Subject: small rover for tyre trials in our soil bin

We run traction trials for people who build planetary vehicles, and make most of our own test equipment. We need a small radio-controlled rover with four steered, driven wheels, to try out tyres for the Moon in dry sand and among stones. We expect to build two a year.

The tyres must hold no air and no rubber. They should yield over a stone and swallow a blow rather than bounce. We want to change their firmness with hand tools. Other wheels must fit too: they use the 12 mm hexagon of 1/10 cars, with a 2 mm cross pin and an M4 nut.

The loading gate and lift tray allow 550 mm of length, 330 mm of width and 200 mm of height, at any steering angle. One person lifts it in, so keep it under 5 kg. It must turn round in the bin, which is 1.2 m wide.

In sand it should pull 20 N steadily at 1.5 km/h or more, for ten minutes on a charge. We use 7.4 V packs. We calculate slip from one speed, so all four wheels must turn alike when it runs straight. A 30 mm stone must pass under the axles, and with one wheel on a 60 mm stone the other three must stay down. Somebody will drop it off the bin's edge, 0.8 m up.

The simulant is fine and abrasive, and gets into everything. A motor or gear change should take an afternoon, not a rebuild.

Our workshop has lathes, milling machines, a grinder, welding and printers. Suppliers nearby cut, bend, cast, mould, forge, harden and coat. Please aim at 5,000 euros a rover for material, bought parts and outside work.

**Design reasoning**

**What the sand and the stones ask**

I start with the pull. I allow 4 N of rolling resistance on top of the 20 N, and a wheel radius of 63.5 mm, so the wheels need 24 × 0.0635 = 1.5 N m together. The worst drive load on one wheel comes when it wedges against a stone and takes everything the drive can give. The other loads are blows, the drop and the twist: 60 mm under one wheel of a 200 mm track is about 17 degrees between the axles.

**A tyre that does not bounce**

A woven spring tyre holds no air, but it gives back what it takes up, and its mesh needs forming tools that two rovers a year cannot pay for. A bag of welded stainless chainmail filled with loose balls loses energy by friction, and its firmness changes with the number of balls. I choose the bag: 127 mm across, 65 mm wide, with 2,500 acetal balls of 6 mm. At 0.16 g each they weigh 400 g a wheel, where steel would weigh over 2 kg.

The mail must pass over a rim flange of 67 mm. I therefore leave six seams in each sidewall open out to a circle of 78 mm. The panels fold back, and each bead is then laced and squeezed between the rim and a ring with six M2.5 screws. Undoing one ring and its lace gives access to the fill. I expect a flat of up to 10 mm, which leaves the ring 63.5 − 10 − 34.5 = 19 mm above the ground.

The balls set a speed limit. Above √(9.81 × 0.0635) = 0.79 m/s, or 2.8 km/h, they are flung outward.

**One motor for four equal wheels**

Four hub motors would free the middle of the rover, but they mean four reducers to seal and four speeds to hold together. One brushed 540 motor with shafts to both axles costs less and ties the wheels by gears. Each axle has a solid locker instead of a differential.

The ratio is 87/14 × 45/17 × 45/10 = 74. With 75 per cent efficiency, the motor's rated 0.03 N m gives 1.665 N m at the wheels, against the 1.524 needed: 9 per cent in hand on a guessed efficiency, which must be measured. The free speed is 8,000/74 = 108 rpm, or 2.6 km/h, just below the flinging speed; on a fresh pack at 8.4 V, with no load, it can reach 3.0, so I hold the throttle back there. Under the full pull the speed falls to about 83 rpm, or 2.0 km/h.

The controller limits the motor to 6 A, which is 2.7 N m at the wheels. For blows there is a cork slipper clutch in the spur gear: two faces × 0.45 × 30 N × 13 mm = 0.35 N m, or about 3.5 N m at the wheels. The clutch discs are aluminium and do not touch the acetal spur, which runs on its own ball bearing.

The two gearbox outputs mesh with each other and turn opposite ways, so the propeller shafts' torques cancel on the frame when the axles pull equally. Both axles can be the same assembly turned round, with the rear crown wheel on the other side of its pinion.

All eight universal joints use the same pattern of hardened barrel. If one wheel takes the clutch's whole torque, the 4 mm neck of its half shaft sees 16 × 3,500/(π × 4³) = 279 MPa in shear, and at full lock 322 in bending (from 3.5 × tan 30° N m). Together, √(322² + 3 × 279²) = 581 MPa calls for 42CrMo4, tempered to a yield of about 900. The gearbox shafts are case-hardened, with their gears cut in one piece.

**Turning in the bin**

With 30 degrees of lock on the front alone, the outer tyre would sweep a circle of about 1.58 m. Steering both axles in opposite senses brings the turning centre to 165/tan 30° = 286 mm from the middle, and the circle to about 0.92 m.

Each axle carries a standard servo, whose horn drives a block on two tie rods, above and below the knuckle arms. The tyre's middle lies 44 mm from the kingpin. A wedged wheel at the current limit pulls 2.7/0.0635 = 43 N, which becomes 43 × 0.044 × 17/26.5 = 1.2 N m at the servo. At the clutch's torque it is 1.6 N m. The servo stalls at 2 N m, but 4.1 kg stopped from 2.6 km/h by 10 mm of tyre gives about 107 N, or 3.0 N m. The horn needs a servo saver, which isn't in the model yet. A bolted guard shields the servo and linkage.

**Axles that follow the ground**

A rigid frame would lift a wheel on the 60 mm stone. I hang each axle on four ball-ended links. The lower two are bent for clearance and carry the shocks on their knees. The upper two close toward the frame and hold the axle sideways.

The link's lever is 107 mm and the shock's is 39, so 10 mm of shock travel lets the axle rise about 26 mm, and 3 mm lets it drop 8. Across lower links 69 mm apart, those 34 mm allow about 27 degrees of roll at each axle. The frame weighs about 0.9 kg, or 2.2 N a wheel and 6 N a shock. A spring of 1.55 N/mm with 3.9 mm of preload carries that.

For the drop, the piston has a single port of 1 mm, and a rubber ring ends the stroke. I estimate a peak of 350 N a shock from 1 m, still to be tested. The upper eye stands 10.5 mm off the frame, so a coned sleeve with a 9 mm foot takes the moment off its M3 stud.

**How two a year are made**

Moulds and castings make no sense at this number. Housings, knuckles and guard cheeks are milled from 6061, and the flat frame pieces are cut by laser. Round pieces are turned. The shape follows from that: few set-ups, seats bored in line, and one side frame for both sides. Bevel gears, bearings, rod ends, servos, motor and electronics are bought.

The motor's boss sits in a reamed pilot, which fixes the gear mesh at 25.25 mm. Only a shaft bearing's inner ring is pressed; its outer ring slides into its seat.

**Keeping sand out, and getting in**

The gearbox is closed by lid, motor plate and cap. The bearings are sealed, and rubber boots cover the sliding shafts. The pack sits on the left side; controller, receiver and switch lie on a deck between the frames. Each servo has its own supply pair, with slack for the axle's movement. The motor has a closed can, because the simulant would reach its brushes through cooling windows, and a cut-out on it opens at 80 °C.

The gearbox goes together first and is screwed to the acetal skid plate. Side frames, deck and electronics follow, then axles, links with shocks, and wheels. The motor comes out to the front by two screws reached from behind. For the gears, I undo the upper links, tip the axles and pull off the propeller shafts. With the motor unplugged, four screws then release skid plate, gearbox and motor downward through the frames' open arches.

**Check against the brief**

- Size: met. At full lock it is about 499 mm long and 292 wide, and about 175 high over the leads.
- Mass: met on estimate. I reckon 4.1 kg, and a cautious tally reaches 4.5. Simulant sifting in between the balls could add 0.3 kg a tyre and pass 5 kg, so the mail needs a fine fabric liner, not yet drawn.
- Turning in 1.2 m: met by geometry at 0.92 m. Locked axles and parallel steering scrub, so the real circle is to be tested.
- 20 N at 1.5 km/h: the drive turns the wheels at 2.0 km/h under that pull, which leaves 25 per cent for slip. Whether the sand gives that grip is doubtful and to be tested: 24 N is 0.6 of the weight, about the most that loose dry sand bears. If it slips, ballast or grousers must be added.
- Ten minutes: 900 mAh at about 4 A is 13 minutes on paper, and ten leave 1.4 A for the servos; to be tested. About 12 W of loss would warm the 160 g motor alone by 97 K in ten minutes, past its cut-out, so a heat sink must be sized.
- 7.4 V and the wheel hexagon: met, by a two-cell pack, 12 mm hub, 2 mm pin and M4 nut.
- Equal wheel speed: met straight ahead, taken over whole turns of the wheels. At full lock the single joints make each wheel's speed ripple between 0.87 and 1.15 of the mean.
- 30 mm stone: met on a firm bed. The kingpin screws are lowest, at 45 mm, or 35 on flattened tyres. Wheels that sink more than 5 mm into loose sand use up that margin, so this is to be tested there.
- 60 mm stone: met, with about 9 of 27 degrees used at each axle.
- Tyres without air or rubber, adjustable by hand: met. Their damping and the size of the flat are to be tested.
- 0.8 m drop: to be tested.
- Sand sealing: not met. In the model that follows, the universal joints and the rod ends are open to the sand. Before release the universal joints must have rubber boots, whose shape and fastening are still to be worked out: between the yoke's ears only 8.2 − 6 = 2.2 mm is free round the cup, and a boot must turn with the joint there while it bends 30 degrees. The rod ends have no room for boots at full roll, so they run dry and are renewed as they wear; the buyer has yet to be asked about that. The servos and the deck's electronics lack dust covers and need them. The motor's heat without cooling air, the boots' room at full lock, the rod ends' life and the other seals are to be tested.
- Service: the motor and gears come out as described; the time is to be tested.
- 5,000 euros: not costed; every part must be priced first. One drive motor, bought bevel gears and servos, and no moulds serve it.

Some weak spots stay open. The soft springs let the frame lean, by an estimated 5 degrees at full pull; stiffer ones must be worked out. The links slope about 20 degrees, so a rolling axle steers a little, until their frame pivots are lowered. At full lock the tyres clear the lower links by only about 5 mm, which I will check on the first build; if they rub, the lock must shrink.

design.py (build123d, millimetres) builds the pieces and their assembly, and ends with product, the parts list, where each made piece names the folder of its shop programs. Its other words: bodies: what moves as one, the first standing still; joins: how the copies of a body hold; joints: a tree, each at 0 in the pose drawn; stops: copies that meet at the end of a range; loops: pins that close a linkage; couples: gears, screws, belts and cables; rolls: how it runs on the floor; springs: their two ends; cables: drawn only; order: each copy with the way it comes from, and how far; show: about six seconds of the product at work; along: threaded on before the wire is fixed; yearly: how many are made in a year; spec: the ratings, loads, sizes and flows of such a product; drives: what moves each axis. Part 1 of 4:

FILE: design.py
"""Lunar wheel test rover: a four-wheel-steered crawler on ball-filled chainmail tyres."""

from collections import defaultdict
from math import acos, asin, atan2, cos, degrees, dist, hypot, pi, radians, sin, sqrt, tan
from typing import NamedTuple

from build123d import *


# ---------------------------------------------------------------- stance
WHEELBASE = 330
TRACK = 200
TYRE_D = 127
AXLE_Z = TYRE_D / 2
KINGPIN_X = 56
STEER = {"front": -13, "rear": 13}
STEER_LOCK = 30

# ---------------------------------------------------------------- standard parts
PITCH = {2: 0.4, 2.5: 0.45, 3: 0.5, 4: 0.7}
CLEAR = {2: 2.4, 2.5: 2.9, 3: 3.4, 4: 4.3}
BUTTON = {2.5: (4.7, 1.4, 1.5), 3: (5.7, 1.65, 2)}  # ISO 7380: head, height, key
CAP = {2: (3.8, 2, 1.5), 2.5: (4.5, 2.5, 2), 3: (5.5, 3, 2.5)}  # ISO 4762
SUNK = {2.5: (5.6, 1.55, 1.5), 3: (6.72, 1.86, 2)}  # ISO 10642
NUT = {2.5: (5, 2), 3: (5.5, 2.4), 4: (7, 3.2)}  # ISO 4032: across flats, height
LOCK_NUT = {3: (5.2, 4), 4: (6.6, 5)}  # ISO 10511: collar, height
PIN_D, PIN_GRIP = 2, 0.02  # dowel pins are bought so much over size, for H7 holes
SHAFT_D = 5
LEAD = 0.3  # chamfer of shaft ends, bores and seats
TIGHT, END_PLAY = 0.004, 0.1  # only a shaft bearing's inner ring is pressed, on a short k5 journal; the outer one slides into an H7 seat
JOURNAL_D, FREE_D, SLIP_BORE = SHAFT_D + TIGHT, SHAFT_D - 0.02, 5.1  # a bearing slides along a shaft's free length
FLATS, FLATS_SOCKET = 4, 4.1  # across the flats of a 5 mm shaft
SHOULDER_D = 6.4  # touches a bearing's inner ring only
BEARING_W = 4
SMALL_BEARING = (5, 6.8, 8.2, 10)  # MF105: bore, inner ring, outer ring's bore, outside
BEARING_FLANGE_D, BEARING_FLANGE = 11.6, 0.8
PINION_BEARING = (5, 7.6, 10.4, 13)  # 695
LOCKER_BEARING = (10, 11.8, 13.2, 15)  # 6700
SMALL_SEAT, PINION_SEAT_D, LOCKER_SEAT = (bearing[3] for bearing in (SMALL_BEARING, PINION_BEARING, LOCKER_BEARING))
BALL_D, BALL_W, BALL_NECK = 7, 7, 4
WIDE_BALL_D, WIDE_BALL_W = 8, 9  # of the lower links' rod ends at the axles, which tilt 38 degrees, and the others 30
EYE_WALL, EYE_W = 1.5, 3
ROD_END = 14  # from the ball to the end of the shank
ROD_END_SHANK, ROD_END_THREAD = 5.5, 8
STUD = 6.5  # thread that enters a rod end

# ---------------------------------------------------------------- wheel, from its middle plane outward
WHEEL_OFFSET = TRACK / 2 - KINGPIN_X
TYRE_W = 65
TYRE_WIDEST_R = 42.5
TYRE_FULLNESS = 2.3
MAIL_T, MAIL_ROW, MAIL_CROWN = 1.2, 3, 0.5
SEAM_END_R, SEAM_W = 39, 1.2  # a sidewall's six seams are open so far out: its mouth is 234 round, and the rim's flange 210.5
LACE_WIRE, LACE_TWIST = 0.5, 5
FILL_BALL, FILL_BALLS = 6, 2500  # they take 471 of the casing's 490 cm3, so that a flat of 10 mm draws the mail taut
RING_D, RING_BORE, RING_T, RING_ROUND, RING_BORE_ROUND = 69, 52, 3.5, 1.5, 1
RING_SCREWS, RING_CIRCLE, RING_RECESS = 6, 60.5, 1.6
RIM_HALF, RIM_LIP, RIM_LIP_D = 25.8, 3.7, RING_BORE - 0.1
RIM_BORE, RIM_BARREL, RIM_FLANGE_D, RIM_FLANGE = 49.5, 53, 67, 5.5
DISC_IN, DISC_OUT = 8, 14.5
BOSS_D, BOSS_BORE, BOSS_H = 16, 11, 3
DISC_HOLES, DISC_HOLE_D, DISC_CIRCLE = 6, 12, 33
HEX, HEX_BORE, HEX_SOCKET, HEX_LENGTH = 12, 12.1, 4, 7  # the 12 mm wheel hexagon of 1/10 cars
HUB_D = 10

# ---------------------------------------------------------------- universal joints, from their centres
CUP_D, CUP_BORE, CUP_MOUTH = 12, 8.1, 2.6
JOINT_BALL, JOINT_NECK, NECK_END, NECK_ROUND = 7.95, 4, 7, 1.2
JOINT_SLOT, JOINT_SLOT_FLOOR = 2.2, 2.95
BARREL_D, BARREL_L = 4, 6
DRIVE_CUP, CUP_SCREW_AT, CUP_SHAFT_END = 14, 9, 5.2
SLEEVE_D, SLEEVE_END, SLEEVE_BORE, SLEEVE_DRILL = 8, 56, 28, 4.8
SLIDER_D, SLIDER_END, SLIDER_PIN, PLUNGE, PROP_BEND = SHAFT_D - 0.05, 52, 3.5, 5, 30
BOOT_D, BOOT_L, BOOT_WALL, BOOT_GRIP, BOOT_LIP = 10.4, 29, 0.8, 3, 1.5

# ---------------------------------------------------------------- axle: x across, y toward the frame, from the axle's centre
BEVEL_MODULE, CROWN_TEETH, BEVEL_TEETH, BEVEL_FACE, BEVEL_SHIFT = 0.6, 45, 10, 4, 0.4
CROWN_BACK, CROWN_WEB, CROWN_CIRCLE = 7.5, 3, 15.8
LOCKER_D, LOCKER_FLANGE_D, LOCKER_FLANGE, LOCKER_SOCKET = 11.5, 20, 2.5, 8
CASE_X, CASE_Y, CASE_Z, CASE_ROUND, CASE_BORE = 12.5, 15.5, 16, 3, 28.5
CASE_SCREW_Y, CASE_SCREW_Z = 12.2, 12.7
SNOUT_D, PINION_SEAT, PINION_END, PORT_D = 17, 14.5, 24.5, 14
COVER_W, COVER_T, COVER_SCREW_Z = 18, 2, 12
TUBE_D, TUBE_END, TUBE_FLANGE, TUBE_SPIGOT, TUBE_BOSS_D, TUBE_BOSS = 16, 46, 3, 1.5, 19, 6.5
HALF_SHAFT_END, HALF_SHAFT_COLLAR = 9.5, 0.8
YOKE_Y, YOKE_Z, YOKE_GAP, YOKE_ROOT, YOKE_SCREW_X = 11, 12.5, 8.2, 8, 36
STOP_FACE = 2.5, 4.7  # where the knuckle's back meets the yoke's ears at full lock, from its middle
EAR_R, KNUCKLE_EAR, EAR_PLAY = 5, 3.5, 0.1
LUG_W, LUG_R, LUG_Y = 5, 4.5, 18.5
HUB_IN, HUB_OUT = 7, WHEEL_OFFSET  # faces of the wheel bearings, from the kingpin; the outer one lies under the tyre's middle
KNUCKLE_Y, KNUCKLE_BACK, KNUCKLE_BLOCK, KNUCKLE_NOSE_D = 7.5, 12, 16, 14
ARM, ARM_T, ARM_R, ARM_BEND = 26.5, 4.5, 3.5, 14
BUSH_D, BUSH_FLANGE_D, BUSH_FLANGE = 5, 7, 0.6
STUB_END, HUB_SPACER_D, HUB_NOSE, HUB_SLOT = 65, 6.5, 0.6, 3  # the hub's slot stands clear of the drive pin
TIE_Z, ROD_D = (ARM_T + BALL_W) / 2, 4
BLOCK_T, BLOCK_LEG, BLOCK_WALL, BLOCK_SCREW, BLOCK_BOSS, BLOCK_BALL_X, BLOCK_SCREW_X = 6, 3, 0.8, 4, 6.5, -18.5, -23.5
SERVO_L, SERVO_W, SERVO_EARS, SERVO_EAR_T = 40.4, 20, 54.5, 2.5  # standard servo
SERVO_HOLES, SERVO_UP, SERVO_DOWN, SERVO_SHAFT = (49.5, 10), 10, 26.7, 10.1
SERVO_COLLAR, SPLINE_D, SPLINE_H, SPLINE_TEETH = 1.6, 5.9, 3.8, 25
SERVO_Y, SERVO_Z = -4.5, 30.5
HORN, HORN_FACE, HORN_T, HORN_W = 17, 16.5, 3, 5
BRIDGE_T, BRIDGE_POST, BRIDGE_TOP, BRIDGE_LEG = 7, 28, 41, (30, 35)
BRIDGE_FOOT, FOOT_SCREW_X, WING_X, WING_Z, WING_H = 4, 41.5, 37.5, 30, 8
EAR_SCREW_X = 24.5
CHEEK_IN, CHEEK_T, CHEEK_LOW, CHEEK_HEEL = 20.3, 7.5, 25, 22
CHEEK_WINDOW, CHEEK_WINDOW_AT = (5.5, 10), (-18, 32.5)
GRILLE_Y, GRILLE_T, GRILLE_W, GRILLE_Z = -32, 2.5, 52, (-5.5, 31)
GRILLE_SLOTS, SLOT_PITCH, SLOT_W, SLOT_Z = 7, 5.5, 3, (-3, 16)
BROW_SLOT, BROW_Z, CHIN, CHIN_SLOPE = (34, 2), 26.5, 3, 30
LAMP_D, LAMP_X, LAMP_Z = 4.5, 16.5, 20.5
GRILLE_SCREW_X, GRILLE_SCREW_Z, POST_D, POST_STUD = 22.5, 27.5, 4, 4
HOOD_FOOT, HOOD_SLOPE, HOOD_W, SHEET_T = 31, 40, 54, 1.5
WINDOW_W, WINDOW_H, WINDOW_AT = 35, 8, 6.5
GUSSET_X, GUSSET_TIP, GUSSET_ROOT = 38, 3, 13
VENT, VENT_X, VENT_Y = (15, 2.5), 10, -13

# ---------------------------------------------------------------- suspension
LINK_T, LINK_H = 6, 7
SHIN, SHIN_SLOPE, THIGH, THIGH_SLOPE = 52, 34, 65, 8  # the lower link's two legs
KNEE_LUG, KNEE_R = 4, 4.5
UPPER_LINK, UPPER_X, UPPER_Z = 132, 14, 140
SHOCK, SHOCK_X, SHOCK_TOP_Y, BUMP, DROOP = 84, 39, 41, 10, 3
# along the shock, from its upper eye
CAP_WEB, CAP_END, CAP_ROOF, CAP_D, CAP_WEB_W, BLEED_AT, BLEED_R = 25.5, 30.5, 7, 13.5, 6, 22.3, 8.7
RESERVOIR_D, RESERVOIR_BORE, RESERVOIR_AT, RESERVOIR_TOP, RESERVOIR_END = 9, 6.5, 17, 4, 30.5
RESERVOIR_DOME, RESERVOIR_SEAM, RESERVOIR_SEAM_W, RESERVOIR_SEAM_DEPTH = 3, 9, 0.6, 0.3
BODY_D, BODY_PITCH, BODY_BORE, BODY_TOP, BODY_THREAD, BODY_FLOOR, BODY_END = 11, 0.75, 8.5, 24, 39, 43, 52.5
GLAND_D, GLAND_AT, GLAND_ROOF, SEAL_D, SEAL_CORD = 9, 46.5, 2, 6.1, 1.5
CAP_RING, PLUG_RING, RING_CORD, RING_SQUEEZE, RING_GROOVE, BUMPER = 10, 5.5, 1, 0.2, 1.4, (3, 2)  # O-rings, by bore and cord
COLLAR_D, COLLAR_AT, COLLAR_T, BLEED_WASHER = 16, 32, 3, 0.5
DAMPER_ROD, PISTON_T = 3.5, 2.5
PISTON_PORT, PISTON_PORT_AT, OIL_WAY, OIL_WAY_SPOT = 1, 3.1, 1, 0.5  # the piston's one port and the narrow way to the reservoir brake the frame in a drop of 1 m
SEAL_LEAD, SEAL_LEAD_ROUND = 20, 1  # angle and blend of the shaft seal's lead-ins, to ISO 3601-2, on the shaft and in the gland
SPRING_D, SPRING_WIRE, SPRING_COILS, SPRING_FREE = 14.6, 1.3, 8, 37.4  # 1.55 N/mm; 6 N as fitted carries the frame, and 1 kg of ballast takes 4 mm of the stroke
FOOT_D, FOOT_TAIL, FOOT_SLOT, FOOT_SEAT, FOOT_TOP, FOOT_PIN = 11, 4.5, 9, 15.5, 17.5, 3

# ---------------------------------------------------------------- frame: y from the middle, z from the floor
FRAME_X, FRAME_T = 26, 2.5
BELLY, SKID_T, SKID_Y, RAIL_W, RAIL_H, SKID_SCREW = 68, 4, 32, 7.5, 7.5, (20, 72)
FRAME_EAR, FRAME_TOP = 5.5, 161
ARCH_W, ARCH_TOP, ARCH_ROUND = 31, 140, 2  # open below, so that the gearbox comes out with the skid plate
DECK_SPACER, DECK_Y, DECK_SCREW_X = (23, 141), (-28, 37), 12
SPACER_D, LINK_SPACER_D, BALL_SLEEVE_D = 6, 5.5, 5
BALL_SLEEVE_FOOT_D, BALL_SLEEVE_FOOT, BALL_SLEEVE_BORE = 9, 1.5, 3.1  # a cone, whose foot takes the shock's moment off the stud
BATTERY, BATTERY_Z, TIE_Y, TIE_W, TIE_T, TIE_TAIL = (14, 72, 30), 107, (-10, 2), 2.5, 1, 27
TRAY_Y, TRAY_TOP, TRAY_EAR, TRAY_EAR_TOP = 32, 145, 18, 158
CONTROLLER, CONTROLLER_X, RECEIVER, RECEIVER_X = (26, 36, 18), -11.5, (20, 33, 12), 14
PLUG, PLUG_Y, PLUG_Z, TAPE_T = (15, 24, 8), 8, 152, 1
SWITCH, SWITCH_Y, SWITCH_TRAVEL = (9, 16, 6), 31.5, 3  # on the deck, 6 mm under the frames' tops
SERVO_PLUG, SOCKET_PITCH, SOCKET_DEPTH, SOCKET_GRIP = (2.6, 14, 7.8), 3.6, 8, 0.04  # three-pin servo plug
MOTOR_PLUG, MOTOR_SOCKET_DEPTH, MOTOR_SOCKET, SUPPLY_SOCKET = (10.2, 12, 5.2), 5, (2.5, 4.5), (10.5, 6.5)  # XT30 plug; (x, z) of the speed controller's sockets
CUT_OUT, CUT_OUT_ROUND, CUT_OUT_Y = (3.8, 20, 7.5), 1.5, -38  # KSD9700

# ---------------------------------------------------------------- gearbox: (x, z) of the shafts, y along them
# The two outputs mesh and turn opposite ways, so that the torques of the propeller shafts cancel on the frame.
MODULE, BACKLASH, GEAR_SHIFT, GEAR_ROOM, BOX_WALL, BOLT_BOSS = 0.5, 0.05, 0.3, 0.6, 1.8, 3.8
PINION_TEETH, SPUR_TEETH, TOP_TEETH, OUTPUT_TEETH = 14, 87, 17, 45
OUTPUT_Z, MOTOR_AT = 88, (4, 116)
MOTOR_D, MOTOR_L, MOTOR_BOSS, MOTOR_SHAFT, MOTOR_FLAT, MOTOR_SCREWS = 35.8, 50, 13, 3.175, 1.3, 25  # 540 motor
MOTOR_SHAFT_L, MOTOR_PILOT = 13, MOTOR_BOSS + 0.05  # the boss in its reamed pilot fixes the mesh, and nothing is set by hand
PLATE_Y, LID_Y, BOX_Y, LID_FLOOR, BOX_FLOOR = (-10, -5), (-5, 14.5), (14.5, 29.5), 9.5, 24.1
PINION_Y, SPUR_Y, GEAR_Y = (0.3, 7.5), (1.5, 6.5), (15.8, 22.8)
PINION_HUB_D, PINION_HUB_BORE, PINION_HUB_L, PINION_SCREW = 11, 6, 5, 4  # the hub passes the spur gear by 1.2, and its sunk screw by 2.4
PINION_BORE, PINION_DRILL, PINION_VENT = 3.2, 3, 2
TOP_ROOM, PINION_ROOM, SCREW_ROOM, PASSAGE_D = 6.4, 6.5, 3.5, 12
DISC_D, DISC_T, DISC_RECESS, DISC_NOSE_D, DISC_NOSE = 30, 2, 0.5, 8, 0.5
SPUR_HUB, SPUR_BORE, SPUR_GRIP = 14, 9, 0.08
PAD_T, PAD_SUNK, PAD_BORE, PAD_ROUND = 1, 0.6, 22, 2.5
CLUTCH_SPRING_D, CLUTCH_WIRE, CLUTCH_COILS, CLUTCH_FITTED, CLUTCH_FREE = 9, 1, 3, 7.5, 12
CLUTCH_CAP_D, CLUTCH_CAP_SEAT, CLUTCH_CAP_BORE = 13, 12, 10
BOX_BOLTS, BOX_SCREW, BOX_DOWELS, PLATE_DOWELS = [(0, 76), (21.8, 100)], (-13, 112.5), [(2, 100.5), (-22.5, 110)], [(-9.5, 76), (21, 88)]
LID_SCREW_R, LID_SCREW_TURNS, FOOT_X, FOOT_W, FOOT_R = 26.5, (95, 200), 5, 16, 4
PROP_Y = 43.5
MOTOR_RATED, MOTOR_RPM, GEAR_YIELD = 0.03, 8000, 0.75
MOTOR_STALL, STALL_AMPS, LIMIT_AMPS = 0.12, 15, 6
# At the speed controller's current limit the motor gives 0.27 N m at the spur gear, and 2.7 at the wheels. The clutch's nut is set to 0.35 N m, about 30 N on cork:
# a wedged wheel stops the motor, and the clutch slips only while the armature runs down, which warms it by less than 1 K.

# ---------------------------------------------------------------- sizes that follow
X, Y, Z = Vector(1, 0, 0), Vector(0, 1, 0), Vector(0, 0, 1)
LOW = Align.CENTER, Align.CENTER, Align.MIN
BORED_FROM = 13  # steps in smaller holes are left by drills, and keep their edge


def polar(start, length, angle):
    return start[0] + length * cos(radians(angle)), start[1] + length * sin(radians(angle))


def bearing_to(a, b):
    return degrees(atan2(b[1] - a[1], b[0] - a[0]))


def elbow(a, ra, b, rb):
    """The point ra from a and rb from b, on the right of the way from a to b."""
    span = dist(a, b)
    return polar(a, ra, bearing_to(a, b) - degrees(acos((ra**2 + span**2 - rb**2) / (2 * ra * span))))


def in_frame(point):
    """(y, z) from the rear axle, as (y, z) from the frame's middle and the floor."""
    return WHEELBASE / 2 - point[0], AXLE_Z + point[1]


KNEE = polar((LUG_Y, 0), SHIN, SHIN_SLOPE)
LOWER_PIVOT = polar(KNEE, THIGH, THIGH_SLOPE)
SHOCK_FOOT = KNEE[0], KNEE[1] + KNEE_LUG
SHOCK_TOP = polar(SHOCK_FOOT, SHOCK, degrees(acos((WHEELBASE / 2 - SHOCK_TOP_Y - KNEE[0]) / SHOCK)))
FRAME_OUT = FRAME_X + FRAME_T
LINK_X = FRAME_OUT + NUT[3][1] + BALL_W / 2
LINK_SLOPE = bearing_to((LUG_Y, 0), LOWER_PIVOT)
SHOCK_RISE = dist(LOWER_PIVOT, SHOCK_TOP) * sin(radians(bearing_to(LOWER_PIVOT, SHOCK_TOP) - LINK_SLOPE))
LINK_LEAN = degrees(asin((SHOCK_X - LINK_X) / SHOCK_RISE))  # link and shock lean in from the shock's eye, 5 mm clear of the tyre at full lock
SHOCK_EYE = polar(SHOCK_TOP, SHOCK_RISE * (1 - cos(radians(LINK_LEAN))), LINK_SLOPE - 90)
YOKE_IN = LINK_X - WIDE_BALL_W / 2 - LUG_W
KNUCKLE_IN, KNUCKLE_OUT = HUB_IN + BEARING_FLANGE, HUB_OUT - BEARING_FLANGE - END_PLAY
BRIDGE_Y = SERVO_Y + BRIDGE_T / 2
WING_BALL_X = WING_X + BALL_W / 2
UPPER_PIVOT = BRIDGE_Y + sqrt(UPPER_LINK**2 - (WING_BALL_X - UPPER_X) ** 2 - (UPPER_Z - AXLE_Z - WING_Z) ** 2), UPPER_Z - AXLE_Z
AXLE_JOINT = Vector(0, PINION_END + DRIVE_CUP, 0)
FRONT_AT, REAR_AT = ((side * MODULE * OUTPUT_TEETH / 2, OUTPUT_Z) for side in (1, -1))
BOX_JOINT = Vector(FRONT_AT[0], WHEELBASE / 2 - PROP_Y, OUTPUT_Z - AXLE_Z)
PROP = BOX_JOINT - AXLE_JOINT
PROP_PLAN = Vector(PROP.X, PROP.Y)
PROP_SLOPE, PROP_SWING = round(PROP.get_angle(PROP_PLAN)), round(PROP_PLAN.get_angle(Y))
PROP_PIN = PROP.length - SLIDER_END + SLIDER_PIN
TOP_AT = elbow(MOTOR_AT, MODULE * (PINION_TEETH + SPUR_TEETH) / 2, REAR_AT, MODULE * (TOP_TEETH + OUTPUT_TEETH) / 2)
MESH_LINE = bearing_to(TOP_AT, MOTOR_AT)
WHEEL_RATIO = SPUR_TEETH / PINION_TEETH * OUTPUT_TEETH / TOP_TEETH * CROWN_TEETH / BEVEL_TEETH
SKID_TOP = BELLY + SKID_T
DECK_Z = DECK_SPACER[1] + SPACER_D / 2
HUB_END = WHEEL_OFFSET + DISC_IN + HEX_SOCKET
HUB_PIN = HUB_OUT + HUB_NOSE + PIN_D / 2
PISTON_AT = BODY_FLOOR - DROOP
SPRING_FITTED = SHOCK - FOOT_SEAT - COLLAR_AT - COLLAR_T
HOOD_RUN = (BRIDGE_TOP - HOOD_FOOT) / tan(radians(HOOD_SLOPE))
HOOD_PLANE = Plane((0, GRILLE_Y, HOOD_FOOT), X, (0, -sin(radians(HOOD_SLOPE)), cos(radians(HOOD_SLOPE))))
EAR_SCREWS = [(x * EAR_SCREW_X, SERVO_Z + z * SERVO_HOLES[1] / 2) for x in (1, -1) for z in (1, -1)]
CASE_SCREWS = [(y * CASE_SCREW_Y, z * CASE_SCREW_Z) for y in (1, -1) for z in (1, -1)]
MOTOR_SHAFT_END, PINION_HUB_Y = PLATE_Y[0] + MOTOR_SHAFT_L, PINION_Y[0] - PINION_HUB_L
MOTOR_SCREW_AT = [polar(MOTOR_AT, MOTOR_SCREWS / 2, MESH_LINE + turn) for turn in (-90, 90)]


# ================================================================ modelling helpers
class Drilled(NamedTuple):
    """A hole. kind: drill, flat (flat bottom), point (it ends in the drill's point), ream, bore, tap or lead (a mouth's chamfer); sink: countersink's diameter."""

    at: tuple
    along: Vector
    d: float
    depth: float
    kind: str = "drill"
    through: bool = True
    sink: float = 0


class Turned(NamedTuple):
    """A round piece: (diameter, z) corners of its outside and its bore, both with z rising; rounded: (diameter, z, radius) of its blends."""

    outside: list
    inside: list = []
    edge: float = LEAD
    ball: bool = False
    rounded: list = []


def tapped(at, along, d, depth, through=False):
    return Drilled(at, along, d, depth, "tap", through)


def lead_in(at, along, d):
    return Drilled(at, along, d, LEAD, "lead", sink=d + 2 * LEAD)


def both_mouths(hole):
    """A through hole with a lead-in at each end."""
    return [hole, lead_in(hole.at, hole.along, hole.d), lead_in(tuple(Vector(hole.at) + hole.along * hole.depth), -hole.along, hole.d)]


def drill(holes):
    for hole in holes:
        with Locations(Plane(hole.at, z_dir=hole.along)):
            if hole.kind != "lead":
                Cylinder(hole.d / 2, hole.depth, align=LOW, mode=Mode.SUBTRACT)
            if hole.kind == "point":
                with Locations((0, 0, hole.depth)):
                    Cone(hole.d / 2, 0, drill_point(hole.d), align=LOW, mode=Mode.SUBTRACT)
            if hole.kind == "tap" and not hole.through:
                Cylinder((hole.d - PITCH[hole.d]) / 2, hole.depth + 2 * PITCH[hole.d], align=LOW, mode=Mode.SUBTRACT)
            if hole.sink:
                Cone(hole.sink / 2, hole.d / 2, (hole.sink - hole.d) / 2, align=LOW, mode=Mode.SUBTRACT)


def steps(z, *lengths):
    """Corners of a stepped profile from z on: (diameter, end) is a cylinder, (from, to, end) a cone."""
    corners = []
    for *diameters, end in lengths:
        corners += [c for c in ((diameters[0], z), (diameters[-1], end)) if c not in corners[-1:]]
        z = end
    return corners


def drill_point(d):
    return d / 2 / tan(radians(59))


def half_section(piece):
    """Half of a round piece's section on the XZ plane, its square outer corners broken."""
    outside = [Vector(d / 2, z) for d, z in piece.outside]
    inside = [Vector(d / 2, z) for d, z in piece.inside]
    if not inside or piece.inside[0][1] > piece.outside[0][1]:
        inside.insert(0, Vector(0, outside[0].Y))
    if inside[-1].Y < outside[-1].Y:
        inside.append(Vector(0, outside[-1].Y))
    ring, corners = outside + inside[::-1], []
    for before, corner, after in zip(ring[-1:] + ring, ring, ring[1:] + ring[:1]):
        come, go = corner - before, after - corner
        square = come.normalized().cross(go.normalized()).Z > 0.99 and min(come.length, go.length) > 2.4 * piece.edge
        reached = corner in outside or corner.Y in (outside[0].Y, outside[-1].Y) or corner.X > BORED_FROM / 2
        if square and reached and piece.edge and corner.X and (2 * corner.X, corner.Y) not in [blend[:2] for blend in piece.rounded]:
            corners += [corner - come.normalized() * piece.edge, corner + go.normalized() * piece.edge]
        else:
            corners.append(corner)
    with BuildSketch(Plane.XZ) as section:
        Polygon(*corners, align=None)
        for d, z, radius in piece.rounded:
            fillet(section.vertices().sort_by_distance((d / 2, z, 0))[0], radius)
        if piece.ball:
            Circle(JOINT_BALL / 2)
            Rectangle(JOINT_BALL, 2 * JOINT_BALL, align=(Align.MAX, Align.CENTER), mode=Mode.SUBTRACT)
            fillet(section.vertices().sort_by_distance((JOINT_NECK / 2, -JOINT_BALL / 2, 0))[0], NECK_ROUND)
    return section.sketch


def lobed(lobes, plane):
    """An outline drawn tight round circles (x, y, radius), anticlockwise; a negative radius is a hollow."""
    ways = [bearing_to(a, b) - 90 + degrees(asin((a[2] - b[2]) / dist(a[:2], b[:2]))) for a, b in zip(lobes, lobes[1:] + lobes[:1])]
    with BuildSketch(plane) as outline:
        with BuildLine():
            for k, lobe in enumerate(lobes):
                come, go, after = ways[k - 1], ways[k], lobes[(k + 1) % len(lobes)]
                middle = come + ((go - come) % 360 if lobe[2] > 0 else -((come - go) % 360)) / 2
                ThreePointArc(*[polar(lobe, lobe[2], angle) for angle in (come, middle, go)])
                Line(polar(lobe, lobe[2], go), polar(after, after[2], go))
        make_face()
    return outline.sketch


def facing_front(y):
    """A sketch plane at y, with x to the right and z up; it extrudes toward -y."""
    return Plane.XZ.offset(-y)


def half_tooth(r, pitch_r, module, shift, backlash):
    """Half the angle that an involute tooth of 20 degrees takes at radius r."""
    base = pitch_r * cos(radians(20))
    involute = lambda radius: tan(a := acos(min(base / radius, 1))) - a
    return degrees((module * (pi / 2 + 2 * shift * tan(radians(20))) - backlash) / (2 * pitch_r) + involute(pitch_r) - involute(r))


def tip_d(teeth, shift=0):
    return MODULE * (teeth + 2 + 2 * shift)


def tooth_gaps(teeth, z, shift=0):
    """The gaps of a spur gear, with a tooth on +x."""
    pitch_r = MODULE * teeth / 2
    root, tip = pitch_r + MODULE * (shift - 1.25), tip_d(teeth, shift) / 2 + 0.05
    foot = max(root + 0.25 * MODULE, pitch_r * cos(radians(20)))
    flank = [(r, 180 / teeth - half_tooth(r, pitch_r, MODULE, shift, BACKLASH)) for r in (foot, (foot + tip) / 2, tip)]
    left, right = ([polar((0, 0), r, side * angle) for r, angle in flank] for side in (1, -1))
    with BuildSketch() as gap:
        with BuildLine():
            ThreePointArc(*right)
            RadiusArc(right[-1], left[-1], -tip)
            ThreePointArc(*left)
            Polyline(left[0], *[polar((0, 0), root, side * 0.7 * flank[0][1]) for side in (1, -1)], right[0])
        make_face()
    with BuildSketch(Plane.XY.offset(z)) as gaps:
        with PolarLocations(0, teeth, 180 / teeth):
            add(gap.sketch)
    return gaps.sketch


def bevel_point(teeth, height, scale=1.0):
    """(diameter, z) on a bevel gear's back cone, at a height over the pitch cone; the apex is the origin."""
    cone = atan2(teeth, CROWN_TEETH + BEVEL_TEETH - teeth)
    return 2 * scale * (BEVEL_CONE * sin(cone) + height * cos(cone)), scale * (height * sin(cone) - BEVEL_CONE * cos(cone))


def bevel_gaps(teeth, shift, first):
    """The gaps of a straight bevel gear, the first at that angle."""
    pitch_r = BEVEL_CONE * teeth / (CROWN_TEETH + BEVEL_TEETH - teeth)
    flank = []
    for height in (-1.25, -0.6, 0, 0.6, 1.05):
        r = pitch_r + BEVEL_MODULE * (height + shift)
        flank.append(polar((-pitch_r, 0), r, degrees(pi * BEVEL_MODULE / 2 / pitch_r) - half_tooth(r, pitch_r, BEVEL_MODULE, shift, 0.08)))
    outline = [(height, -side) for height, side in flank[::-1]] + flank + [(2 * BEVEL_MODULE, 0)]
    corners = [Vector(bevel_point(teeth, height)[0] / 2, side, bevel_point(teeth, height)[1]) for height, side in outline]
    gap = Solid.make_loft([Wire.make_polygon([corner * scale for corner in corners]) for scale in (0.65, 1.08)], ruled=True)
    return [gap.rotate(Axis.Z, first + 360 * k / teeth) for k in range(teeth)]


BEVEL_CONE = BEVEL_MODULE * hypot(CROWN_TEETH, BEVEL_TEETH) / 2
BEVEL_TOE = 1 - BEVEL_FACE / BEVEL_CONE


def cut_flats(z0, z1, sides=(1, -1)):
    with Locations(*[(0, side * (FLATS + 2) / 2, z0) for side in sides]):
        Box(2 * SHAFT_D, 2, z1 - z0, align=LOW, mode=Mode.SUBTRACT)


# ================================================================ wheel
RING_AT = RIM_HALF + MAIL_T
BOSS_TOP = DISC_OUT + BOSS_H
RING_SCREW_AT = [polar((0, 0), RING_CIRCLE / 2, 30 + 360 * k / RING_SCREWS) for k in range(RING_SCREWS)]
RIM = Turned(
    steps(-RIM_HALF - RIM_LIP, (RIM_LIP_D, -RIM_HALF), (RIM_FLANGE_D, RIM_FLANGE - RIM_HALF), (RIM_BARREL, RIM_HALF - RIM_FLANGE), (RIM_FLANGE_D, RIM_HALF), (RIM_LIP_D, RIM_HALF + RIM_LIP)),
    steps(-RIM_HALF - RIM_LIP, (RIM_BORE, DISC_IN), (HEX_BORE, DISC_IN + HEX_SOCKET), (CLEAR[4], DISC_OUT), (BOSS_BORE, BOSS_TOP), (RIM_BORE, RIM_HALF + RIM_LIP)),
)
RIM_HOLES = [tapped((*at, side * RIM_HALF), -side * Z, 2.5, RIM_FLANGE, True) for side in (1, -1) for at in RING_SCREW_AT]
RIM_HOLES += [Drilled((*polar((0, 0), DISC_CIRCLE / 2, 360 * k / DISC_HOLES), DISC_OUT), -Z, DISC_HOLE_D, DISC_OUT - DISC_IN) for k in range(DISC_HOLES)]


def make_rim():
    with BuildPart() as rim:
        revolve(half_section(RIM), Axis.Z)
        with BuildSketch(Plane.XY.offset(DISC_IN)):
            RegularPolygon(HEX_BORE / 2, 6, major_radius=False)
        extrude(amount=HEX_SOCKET, mode=Mode.SUBTRACT)
        with BuildSketch(Plane.XY.offset(DISC_OUT)):
            Circle(RIM_BORE / 2)
            Circle(BOSS_D / 2, mode=Mode.SUBTRACT)
        extrude(amount=BOSS_H, mode=Mode.SUBTRACT)
        drill(RIM_HOLES)
    return rim.part


RING = Turned(steps(0, (RING_D, RING_T)), steps(0, (RING_BORE, RING_T)), edge=0.4, rounded=[(RING_D, RING_T, RING_ROUND), (RING_BORE, RING_T, RING_BORE_ROUND)])
RING_HOLES = [Drilled((*at, RING_T), -Z, 5, RING_RECESS, "flat", False) for at in RING_SCREW_AT] + [Drilled((*at, RING_T), -Z, CLEAR[2.5], RING_T) for at in RING_SCREW_AT]


def make_clamp_ring():
    with BuildPart() as ring:
        revolve(half_section(RING), Axis.Z)
        drill(RING_HOLES)
    return ring.part


def mail_rows(inset):
    """(r, z) where the rows of links meet, from the crown to the bead, inset from the tyre's outside."""
    high, wide, curve = AXLE_Z - TYRE_WIDEST_R, TYRE_W / 2, []
    for turn in range(91):
        curve.append(Vector(TYRE_WIDEST_R + high * cos(radians(turn)) ** (2 / TYRE_FULLNESS), wide * sin(radians(turn)) ** (2 / TYRE_FULLNESS)))
    tuck = Vector(RING_D / 2 + 0.3, RING_AT + MAIL_CROWN)
    curve += [Vector(TYRE_WIDEST_R + (tuck.X - TYRE_WIDEST_R) * k / 20, wide + (tuck.Y - wide) * (k / 20) ** 2.2) for k in range(1, 21)]
    line = Wire.make_polygon(curve, close=False)
    count = round(line.length / MAIL_ROW)
    points = [line.position_at(k / count) for k in range(count + 1)]
    around = [Vector(points[1].X, -points[1].Y), *points, points[-1] - X]
    return [point + Z.cross(after - before).normalized() * inset for before, point, after in zip(around, points, around[2:])]


def both_sides(rows):
    return [Vector(p.X, -p.Y) for p in rows[:0:-1]] + rows


def make_mail_casing():
    """A tread band and two sidewalls of wedge panels. The panels' free ends fold back to let the rim and the balls in, and then lie flat between rim and ring."""
    outer, inner = (both_sides(mail_rows(inset)) for inset in (MAIL_CROWN, MAIL_CROWN + MAIL_T))
    bead = [(RING_D / 2, RING_AT), (RIM_LIP_D / 2 + LACE_WIRE, RING_AT), (RIM_LIP_D / 2 + LACE_WIRE, RIM_HALF), (RING_D / 2, RIM_HALF)]
    with BuildPart() as casing:
        with BuildSketch(Plane.XZ):
            with BuildLine():
                for a, b in zip(outer, outer[1:]):
                    SagittaArc(a, b, -MAIL_CROWN)
                Polyline(outer[-1], *bead, *inner[::-1], *[(r, -z) for r, z in bead[::-1]], outer[0])
            make_face()
        revolve(axis=Axis.Z)
        with PolarLocations(0, RING_SCREWS):  # the open seams, midway between the screws
            Box(SEAM_END_R, SEAM_W, TYRE_D, align=(Align.MIN, Align.CENTER, Align.CENTER), mode=Mode.SUBTRACT)
        drill([Drilled((*at, side * RING_AT), -side * Z, CLEAR[2.5], MAIL_T) for side in (1, -1) for at in RING_SCREW_AT])  # a link is snipped out for each screw
    return casing.part


def make_bead_lace():
    """Threaded through the panels' last links, it draws the bead shut on the rim's lip; its twisted ends lie in a seam, under the ring."""
    with BuildPart() as lace:
        Torus((RIM_LIP_D + LACE_WIRE) / 2, LACE_WIRE / 2, rotation=(0, 0, 180))
        with BuildSketch(Plane.YZ.offset((RIM_LIP_D + LACE_WIRE) / 2)):
            Circle(LACE_WIRE)
        extrude(amount=LACE_TWIST)
    return lace.part


def make_ball_fill():
    wall = both_sides(mail_rows(MAIL_CROWN + MAIL_T) + [Vector(RING_D / 2, RIM_HALF), Vector(RIM_FLANGE_D / 2, RIM_HALF)])
    edge, rows = RIM_HALF - RIM_FLANGE, round(2 * (RIM_HALF - RIM_FLANGE) / FILL_BALL)
    free = [(RIM_BARREL / 2 + FILL_BALL / 4, edge - 2 * edge * k / rows) for k in range(rows + 1)]
    with BuildPart() as fill:
        with BuildSketch(Plane.XZ):
            with BuildLine():
                Polyline(free[-1], (RIM_FLANGE_D / 2, -edge), *wall, (RIM_FLANGE_D / 2, edge), free[0])
                for a, b in zip(free, free[1:]):
                    SagittaArc(a, b, -FILL_BALL / 4)
            make_face()
        revolve(axis=Axis.Z)
    return fill.part


HEX_CORNERS = HEX / cos(radians(30))
HEX_HUB = Turned(steps(HUB_OUT, (SHOULDER_D + 0.4, HUB_PIN - PIN_D / 2), (HUB_D, HUB_END - HEX_LENGTH), (HEX_CORNERS, HUB_END - 1), (HEX_CORNERS, HEX - 0.2, HUB_END)), steps(HUB_OUT, (SLIP_BORE, HUB_END)), edge=0)


def make_hex_hub():
    with BuildPart() as hub:
        with BuildSketch(Plane.XY.offset(HUB_OUT)):
            RegularPolygon(HEX / 2, 6, major_radius=False)
        extrude(amount=HUB_END - HUB_OUT)
        revolve(half_section(HEX_HUB), Axis.Z, mode=Mode.INTERSECT)
        with Locations((0, 0, HUB_OUT)):
            Box(JOINT_SLOT, HEX, HUB_SLOT, align=LOW, mode=Mode.SUBTRACT)
    return hub.part


def sleeve(d, bore, length):
    return Turned(steps(0, (d, length)), steps(0, (bore, length)), edge=0.15)


HUB_SPACER = sleeve(HUB_SPACER_D, SLIP_BORE, HUB_OUT - HUB_IN - 2 * BEARING_W)._replace(edge=0.1)


def make_hub_spacer():
    """Takes the wheel nut's force from inner ring to inner ring."""
    return make_turned(HUB_SPACER)


# ================================================================ universal joints and shafts
def cross_hole(z, across, d=PIN_D, kind="ream"):
    return Drilled((0, -across / 2, z), Y, d, across, kind)


CUP_HOLLOW = steps(-CUP_MOUTH, (CUP_BORE, CUP_MOUTH))
STUB_RELIEF = HUB_END + 0.6, HUB_END - 1
STUB_SHANK = (JOURNAL_D, HUB_IN + BEARING_W), (FREE_D, HUB_OUT - BEARING_W), (JOURNAL_D, HUB_OUT), (FREE_D, STUB_RELIEF[1])
STUB = Turned(
    steps(-CUP_MOUTH, (CUP_D, HUB_IN - 0.6), (SHOULDER_D, HUB_IN), *STUB_SHANK, (3, STUB_RELIEF[0]), (4, STUB_END)),
    CUP_HOLLOW + [(0, CUP_MOUTH + drill_point(CUP_BORE))],
)
STUB_HOLES = [cross_hole(0, CUP_D), cross_hole(HUB_PIN, SHAFT_D)]


def make_stub_axle():
    with BuildPart() as stub:
        revolve(half_section(STUB), Axis.Z)
        drill(STUB_HOLES)
    return stub.part


DRIVE_CUP_SHAPE = Turned(
    steps(-CUP_MOUTH, (CUP_D, DRIVE_CUP - 0.6), (SHOULDER_D + 0.4, DRIVE_CUP)),
    CUP_HOLLOW + steps(CUP_MOUTH + drill_point(CUP_BORE - SHAFT_D), (SHAFT_D, DRIVE_CUP)),
)
DRIVE_CUP_HOLES = [cross_hole(0, CUP_D), tapped((0, CUP_D / 2, CUP_SCREW_AT), -Y, 3, CUP_D / 2 - 1, True)]


def make_drive_cup():
    with BuildPart() as cup:
        revolve(half_section(DRIVE_CUP_SHAPE), Axis.Z)
        drill(DRIVE_CUP_HOLES)
    return cup.part


def bone(d, length, inside=()):
    """A shaft along -z with the ball of a universal joint at the origin."""
    return Turned(steps(-length, (d, JOINT_NECK - d - NECK_END), (d, JOINT_NECK, -NECK_END), (JOINT_NECK, 0)), list(inside), ball=True)


BALL_HOLES = [Drilled((-JOINT_BALL / 2, 0, 0), X, BARREL_D, JOINT_BALL, "ream")]


def cut_ball_slot():
    with Locations((0, 0, -JOINT_SLOT_FLOOR)):
        Box(JOINT_SLOT, JOINT_BALL, JOINT_BALL, align=LOW, mode=Mode.SUBTRACT)


HALF_SHAFT_L = KINGPIN_X - HALF_SHAFT_END
HALF_SHAFT_SEAT = TUBE_END + BEARING_FLANGE - KINGPIN_X
HALF_SHAFT_SHANK = (FREE_D, HALF_SHAFT_SEAT - BEARING_W), (JOURNAL_D, HALF_SHAFT_SEAT)
HALF_SHAFT = Turned(steps(-HALF_SHAFT_L, *HALF_SHAFT_SHANK, (SHOULDER_D, HALF_SHAFT_SEAT + HALF_SHAFT_COLLAR), (SHOULDER_D, JOINT_NECK, -NECK_END), (JOINT_NECK, 0)), ball=True)
HALF_SHAFT_FLATS = -HALF_SHAFT_L, LOCKER_SOCKET - 0.5 - HALF_SHAFT_L


def make_half_shaft():
    with BuildPart() as shaft:
        revolve(half_section(HALF_SHAFT), Axis.Z)
        drill(BALL_HOLES)
        cut_ball_slot()
        cut_flats(*HALF_SHAFT_FLATS)
    return shaft.part


SLEEVE_GROUND = SLEEVE_BORE - SLEEVE_END
SLEEVE_DRILLED = SLEEVE_GROUND + 1
SLEEVE = bone(SLEEVE_D, SLEEVE_END, steps(-SLEEVE_END, (SHAFT_D, SLEEVE_GROUND), (SLEEVE_DRILL, SLEEVE_DRILLED), (SLEEVE_DRILL, 0, SLEEVE_DRILLED + drill_point(SLEEVE_DRILL))))


def make_prop_sleeve():
    with BuildPart() as sleeve:
        revolve(half_section(SLEEVE), Axis.Z)
        drill(BALL_HOLES)
        cut_ball_slot()
        with BuildSketch(Plane.XZ):
            with Locations((0, -PROP_PIN)):
                SlotCenterToCenter(2 * PLUNGE, JOINT_SLOT, rotation=90)
        extrude(amount=SLEEVE_D, both=True, mode=Mode.SUBTRACT)
    return sleeve.part


SLIDER = bone(SLIDER_D, SLIDER_END)
SLIDER_HOLES = [cross_hole(SLIDER_PIN - SLIDER_END, SHAFT_D, kind="drill")]


def make_prop_slider():
    with BuildPart() as slider:
        revolve(half_section(SLIDER), Axis.Z)
        drill(BALL_HOLES + SLIDER_HOLES)
        cut_ball_slot()
    return slider.part


def make_prop_boot():
    """It grips the sleeve on both sides of the slot, and its lip wipes the slider."""
    grip, top = SLEEVE_D - 0.1, BOOT_L - SLEEVE_END
    outside = steps(-SLEEVE_END - BOOT_LIP, (SHAFT_D + 2 * BOOT_WALL, BOOT_D, -SLEEVE_END), (BOOT_D, top))
    inside = steps(-SLEEVE_END - BOOT_LIP, (SLIDER_D, -SLEEVE_END), (grip, BOOT_GRIP - SLEEVE_END), (BOOT_D - 2 * BOOT_WALL, top - BOOT_GRIP), (grip, top))
    return make_turned(Turned(outside, inside))


BARREL = Turned(steps(-BARREL_L / 2, (BARREL_D - 0.04, BARREL_L / 2)))
BARREL_HOLES = [cross_hole(0, BARREL_D, PIN_D + 0.1)]  # with play for what hardening moves it


def make_joint_barrel():
    with BuildPart() as barrel:
        revolve(half_section(BARREL), Axis.Z)
        drill(BARREL_HOLES)
    return barrel.part


# ================================================================ axle
LOCKER_END = CASE_X + BEARING_W
CROWN_SCREW_AT = [polar((0, 0), CROWN_CIRCLE / 2, 45 + 90 * k) for k in range(4)]
LOCKER = Turned(
    steps(-LOCKER_END, (LOCKER_BEARING[0] + TIGHT, -CASE_X), (LOCKER_D, -CROWN_BACK - LOCKER_FLANGE), (LOCKER_FLANGE_D, -CROWN_BACK), (LOCKER_D, CASE_X), (LOCKER_BEARING[0] + TIGHT, LOCKER_END)),
    steps(-LOCKER_END, (FLATS_SOCKET, LOCKER_END)),
)
LOCKER_HOLES = [Drilled((*at, -CROWN_BACK - LOCKER_FLANGE), Z, CLEAR[2], LOCKER_FLANGE) for at in CROWN_SCREW_AT]


def make_locker():
    with BuildPart() as locker:
        revolve(half_section(LOCKER), Axis.Z)
        with Locations((0, 0, -LOCKER_END), (0, 0, LOCKER_END - LOCKER_SOCKET)):
            Box(SLIP_BORE, FLATS_SOCKET, LOCKER_SOCKET, align=LOW, mode=Mode.SUBTRACT)
        drill(LOCKER_HOLES)
    return locker.part


def make_crown_wheel():
    tip = BEVEL_MODULE * (1 - BEVEL_SHIFT)
    heel, toe = bevel_point(CROWN_TEETH, -3)[0], bevel_point(CROWN_TEETH, -2, BEVEL_TOE)[0]
    with BuildPart() as crown:
        with BuildSketch(Plane.XZ):
            corners = [(LOCKER_D + 0.02, -CROWN_BACK), (heel, -CROWN_BACK), bevel_point(CROWN_TEETH, tip), bevel_point(CROWN_TEETH, tip, BEVEL_TOE), (toe, CROWN_WEB - CROWN_BACK), (LOCKER_D + 0.02, CROWN_WEB - CROWN_BACK)]
            Polygon(*[(d / 2, z) for d, z in corners], align=None)
        revolve(axis=Axis.Z)
        add(bevel_gaps(CROWN_TEETH, -BEVEL_SHIFT, 90), mode=Mode.SUBTRACT)
        drill([tapped((*at, -CROWN_BACK), Z, 2, CROWN_WEB + 0.5, True) for at in CROWN_SCREW_AT])
    return crown.part


def make_bevel_pinion():
    tip, end = BEVEL_MODULE * (1 + BEVEL_SHIFT), AXLE_JOINT.Y - CUP_SHAFT_END
    heel, toe = bevel_point(BEVEL_TEETH, 0.4), bevel_point(BEVEL_TEETH, -0.9, BEVEL_TOE)
    with BuildPart() as pinion:
        revolve(half_section(Turned(steps(-end, (FREE_D - 2 * LEAD, FREE_D, LEAD - end), (FREE_D, -PINION_END), (JOURNAL_D, -PINION_SEAT), heel) + [bevel_point(BEVEL_TEETH, tip), bevel_point(BEVEL_TEETH, tip, BEVEL_TOE), toe], edge=0)), Axis.Z)
        add(bevel_gaps(BEVEL_TEETH, BEVEL_SHIFT, 180 / BEVEL_TEETH), mode=Mode.SUBTRACT)
        cut_flats(-end, 7 - end, [1])
    return pinion.part


SNOUT_END = PINION_END - BEARING_FLANGE - END_PLAY
GEAR_CASE_HOLES = both_mouths(Drilled((CASE_X, 0, 0), -X, CASE_BORE, 2 * CASE_X, "bore"))
GEAR_CASE_HOLES += [Drilled((0, -CASE_Y, 0), Y, SMALL_SEAT, CASE_Y + SNOUT_END, "ream"), lead_in((0, SNOUT_END, 0), -Y, SMALL_SEAT)]
GEAR_CASE_HOLES += [Drilled((0, -CASE_Y, 0), Y, PORT_D, CASE_Y + PINION_SEAT - 0.1, "point", False), lead_in((0, -CASE_Y, 0), Y, PORT_D)]  # the port's point leads into the pinion's seat
GEAR_CASE_HOLES += [Drilled((0, -CASE_Y, 0), Y, PINION_SEAT_D, CASE_Y + PINION_SEAT + BEARING_W, "bore", False)]
GEAR_CASE_HOLES += [tapped((side * CASE_X, *at), -side * X, 2.5, 6) for side in (1, -1) for at in CASE_SCREWS]
GEAR_CASE_HOLES += [tapped((0, -CASE_Y, side * COVER_SCREW_Z), Y, 2.5, 4) for side in (1, -1)]

def make_gear_case():
    with BuildPart() as case:
        with BuildSketch(Plane.YZ):
            RectangleRounded(2 * CASE_Y, 2 * CASE_Z, CASE_ROUND)
        extrude(amount=CASE_X, both=True)
        with BuildSketch(facing_front(SNOUT_END)):
            Circle(SNOUT_D / 2)
        extrude(amount=SNOUT_END - CASE_Y)
        drill(GEAR_CASE_HOLES)
    return case.part


COVER_HOLES = [Drilled((0, side * COVER_SCREW_Z, COVER_T), -Z, CLEAR[2.5], COVER_T, sink=SUNK[2.5][0]) for side in (1, -1)]


def make_gear_cover():
    with BuildPart() as cover:
        with BuildSketch():
            RectangleRounded(COVER_W, 2 * CASE_Z, CASE_ROUND)
        extrude(amount=COVER_T)
        drill(COVER_HOLES)
    return cover.part


TUBE_L, TUBE_RELIEF = TUBE_END - CASE_X, BEARING_W + 0.6
TUBE = Turned(
    steps(-TUBE_SPIGOT, (CASE_BORE - 0.04, 0), (43, TUBE_FLANGE), (TUBE_BOSS_D, TUBE_BOSS), (TUBE_D - 0.03, TUBE_L)),
    steps(-TUBE_SPIGOT, (LOCKER_FLANGE_D + 4, 0), (LOCKER_SEAT, BEARING_W + END_PLAY / 2), (LOCKER_BEARING[2], TUBE_RELIEF), (SMALL_SEAT, TUBE_L)),
)
TUBE_HOLES = [Drilled((z, y, TUBE_FLANGE), -Z, CLEAR[2.5], TUBE_FLANGE) for y, z in CASE_SCREWS]
TUBE_SIDE_HOLES = [tapped((0, -TUBE_D / 2, x - CASE_X), Y, d, 4, True) for x, d in ((GRILLE_SCREW_X, 2.5), (YOKE_SCREW_X, 3))]


def make_axle_tube():
    with BuildPart() as tube:
        revolve(half_section(TUBE), Axis.Z)
        with BuildSketch():
            RectangleRounded(2 * CASE_Z, 2 * CASE_Y, CASE_ROUND)
        extrude(amount=TUBE_L, both=True, mode=Mode.INTERSECT)
        drill(TUBE_HOLES + TUBE_SIDE_HOLES)
    return tube.part


YOKE_HOLES = [tapped((*at, side * YOKE_Z), -side * Z, 3, YOKE_Z - 7, True) for side in (1, -1) for at in ((KINGPIN_X, 0), (FOOT_SCREW_X, BRIDGE_Y))]
YOKE_HOLES += [tapped((YOKE_IN, LUG_Y, 0), X, 3, LUG_W, True), Drilled((TUBE_END, 0, 0), -X, TUBE_D, TUBE_END - YOKE_IN, "ream"), lead_in((YOKE_IN, 0, 0), X, TUBE_D)]
YOKE_SIDE_HOLES = [Drilled((YOKE_SCREW_X, -YOKE_Y, 0), Y, CLEAR[3], YOKE_Y)]


def make_yoke():
    back = polar((KINGPIN_X, 0), KNUCKLE_IN, STEER_LOCK)
    ear = [*[polar(back, along_it, STEER_LOCK + 90) for along_it in STOP_FACE], (TUBE_END, YOKE_ROOT)]
    with BuildPart() as yoke:
        with BuildSketch(Plane.YZ.offset(YOKE_IN)):
            RectangleRounded(2 * YOKE_Y, 2 * YOKE_Z, CASE_ROUND)
        extrude(amount=TUBE_END - YOKE_IN)
        with BuildSketch(Plane.YZ.offset(YOKE_IN)) as lug:
            RectangleRounded(2 * YOKE_Y, 2 * YOKE_Z, CASE_ROUND)
            SlotCenterPoint((LUG_Y / 2, 0), (LUG_Y, 0), 2 * LUG_R)
            fillet([v for v in lug.vertices() if dist((v.X, abs(v.Y)), (YOKE_Y, LUG_R)) < 0.01], 2.2)
        extrude(amount=LUG_W)
        with BuildSketch(Plane.XY.offset(YOKE_GAP), Plane.XY.offset(-YOKE_Z)):
            Polygon(*ear, *[(x, -y) for x, y in ear[::-1]], align=None)
        extrude(amount=YOKE_Z - YOKE_GAP)
        drill(YOKE_HOLES + YOKE_SIDE_HOLES)
    return yoke.part


KNUCKLE_GAP = YOKE_Z + EAR_PLAY
KNUCKLE_Z = KNUCKLE_GAP + KNUCKLE_EAR
KNUCKLE_HOLES = [*both_mouths(Drilled((0, 0, KNUCKLE_Z), -Z, BUSH_D, 2 * KNUCKLE_Z, "ream")), Drilled((0, -ARM, ARM_T / 2), -Z, 3.1, ARM_T)]
KNUCKLE_BORE = both_mouths(Drilled((KNUCKLE_IN, 0, 0), X, SMALL_SEAT, KNUCKLE_OUT - KNUCKLE_IN, "ream"))


def make_knuckle():
    with BuildPart() as knuckle:
        with BuildSketch():
            with BuildLine():
                nose = CenterArc((0, 0), EAR_R, 105, 150)
                Polyline(nose @ 1, (KNUCKLE_IN, -KNUCKLE_Y), (KNUCKLE_BACK, -KNUCKLE_Y), (KNUCKLE_BACK, KNUCKLE_Y), (KNUCKLE_IN, KNUCKLE_Y), nose @ 0)
            make_face()
        extrude(amount=KNUCKLE_Z, both=True)
        with Locations((KNUCKLE_IN, 0, 0)):
            Box(2 * KNUCKLE_IN, 2 * KNUCKLE_Y, 2 * KNUCKLE_GAP, align=(Align.MAX, Align.CENTER, Align.CENTER), mode=Mode.SUBTRACT)
            Box(KNUCKLE_BLOCK - KNUCKLE_IN, 2 * KNUCKLE_Y, 2 * KNUCKLE_Y, align=(Align.MIN, Align.CENTER, Align.CENTER))
        with BuildSketch(Plane.YZ.offset(KNUCKLE_BLOCK)):
            Circle(KNUCKLE_NOSE_D / 2)
        extrude(amount=KNUCKLE_OUT - KNUCKLE_BLOCK)
        with BuildSketch() as arm:
            with BuildLine():
                eye = CenterArc((0, -ARM), ARM_R, 135, 180)
                Polyline(eye @ 1, (KNUCKLE_BACK, -ARM_BEND - 3), (KNUCKLE_BLOCK, -KNUCKLE_Y), (KNUCKLE_IN, -KNUCKLE_Y), (KNUCKLE_IN, -ARM_BEND), eye @ 0)
            make_face()
            fillet(arm.vertices().sort_by_distance((KNUCKLE_IN, -ARM_BEND, 0))[0], 3.2)
        extrude(amount=ARM_T / 2, both=True)
        drill(KNUCKLE_HOLES + KNUCKLE_BORE)
    return knuckle.part


BUSH_L = KNUCKLE_EAR + 2 * EAR_PLAY
BUSH = Turned(steps(0, (BUSH_D - 0.04, BUSH_L), (BUSH_FLANGE_D, BUSH_L + BUSH_FLANGE)), steps(0, (3.05, BUSH_L + BUSH_FLANGE)), edge=0.1)


def make_turned(shape):
    with BuildPart() as piece:
        revolve(half_section(shape), Axis.Z)
    return piece.part


def make_kingpin_bush():
    return make_turned(BUSH)


BRIDGE_HOLES = [Drilled((x, SERVO_Y, z), Y, CLEAR[3], BRIDGE_T) for x, z in EAR_SCREWS]
BRIDGE_SIDE_HOLES = [tapped((side * WING_X, BRIDGE_Y, WING_Z), -side * X, 3, 6) for side in (1, -1)]
BRIDGE_SIDE_HOLES += [Drilled((side * FOOT_SCREW_X, BRIDGE_Y, YOKE_Z + BRIDGE_FOOT), -Z, CLEAR[3], BRIDGE_FOOT) for side in (1, -1)]


def make_servo_bridge():
    cradle, floor, under = SERVO_L / 2 + 0.4, SERVO_Z - SERVO_W / 2 - 0.2, CASE_Z + 0.2
    leg_in, leg_out = BRIDGE_LEG
    foot, wing_low, wing_top = YOKE_Z + BRIDGE_FOOT, WING_Z - WING_H / 2, WING_Z + WING_H / 2
    half = [(leg_in, under), (leg_in, YOKE_Z), (TUBE_END, YOKE_Z), (TUBE_END, foot), (leg_out, foot), (leg_out, wing_low), (WING_X, wing_low), (WING_X, wing_top)]
    half += [(BRIDGE_POST + 4, wing_top), (BRIDGE_POST, BRIDGE_TOP), (cradle, BRIDGE_TOP), (cradle, floor)]
    with BuildPart() as bridge:
        with BuildSketch(facing_front(SERVO_Y + BRIDGE_T)) as outline:
            Polygon(*half, *[(-x, z) for x, z in half[::-1]], align=None)
            fillet([v for v in outline.vertices() if (round(abs(v.X), 1), round(v.Y, 1)) in ((leg_in, under), (leg_out, foot), (leg_out, wing_low), (round(cradle, 1), round(floor, 1)))], 1.6)
        extrude(amount=BRIDGE_T)
        drill(BRIDGE_HOLES + BRIDGE_SIDE_HOLES)
    return bridge.part


def cheek_holes(side):
    rear = [tapped((x, SERVO_Y - SERVO_EAR_T, z), -Y, 3, 6) for x, z in EAR_SCREWS if x * side > 0]
    sloped = tapped(tuple(HOOD_PLANE.from_local_coords((side * GRILLE_SCREW_X, WINDOW_AT, 0))), -HOOD_PLANE.z_dir, 2.5, 4.2)
    return rear + [tapped((side * GRILLE_SCREW_X, GRILLE_Y, GRILLE_SCREW_Z), Y, 2.5, 4.8), sloped]


def cheek_window():
    with BuildSketch(Plane.YZ.offset(CHEEK_IN)) as window:
        with Locations(CHEEK_WINDOW_AT):
            RectangleRounded(*CHEEK_WINDOW, 2.2)
    return window.sketch


def make_left_cheek():
    back = SERVO_Y - SERVO_EAR_T
    with BuildPart() as cheek:
        with BuildSketch(Plane.YZ.offset(CHEEK_IN)) as outline:
            Polygon((GRILLE_Y, CHEEK_LOW), (back - 11, CHEEK_LOW), (back - 8, CHEEK_HEEL), (back, CHEEK_HEEL), (back, BRIDGE_TOP), (GRILLE_Y + HOOD_RUN, BRIDGE_TOP), (GRILLE_Y, HOOD_FOOT), align=None)
            fillet(outline.vertices().sort_by_distance((GRILLE_Y + HOOD_RUN, BRIDGE_TOP, 0))[0], 2 * SHEET_T)
        extrude(amount=CHEEK_T)
        extrude(cheek_window(), CHEEK_T, mode=Mode.SUBTRACT)
        drill(cheek_holes(1))
    return cheek.part


def make_right_cheek():
    with BuildPart() as cheek:
        add(mirror(make_left_cheek(), Plane.YZ, mode=Mode.PRIVATE))
    return cheek.part


GRILLE_SCREWS = [(side * GRILLE_SCREW_X, z) for z in (GRILLE_SCREW_Z, 0) for side in (1, -1)]
CHIN_DEPTH = CHIN * tan(radians(CHIN_SLOPE))
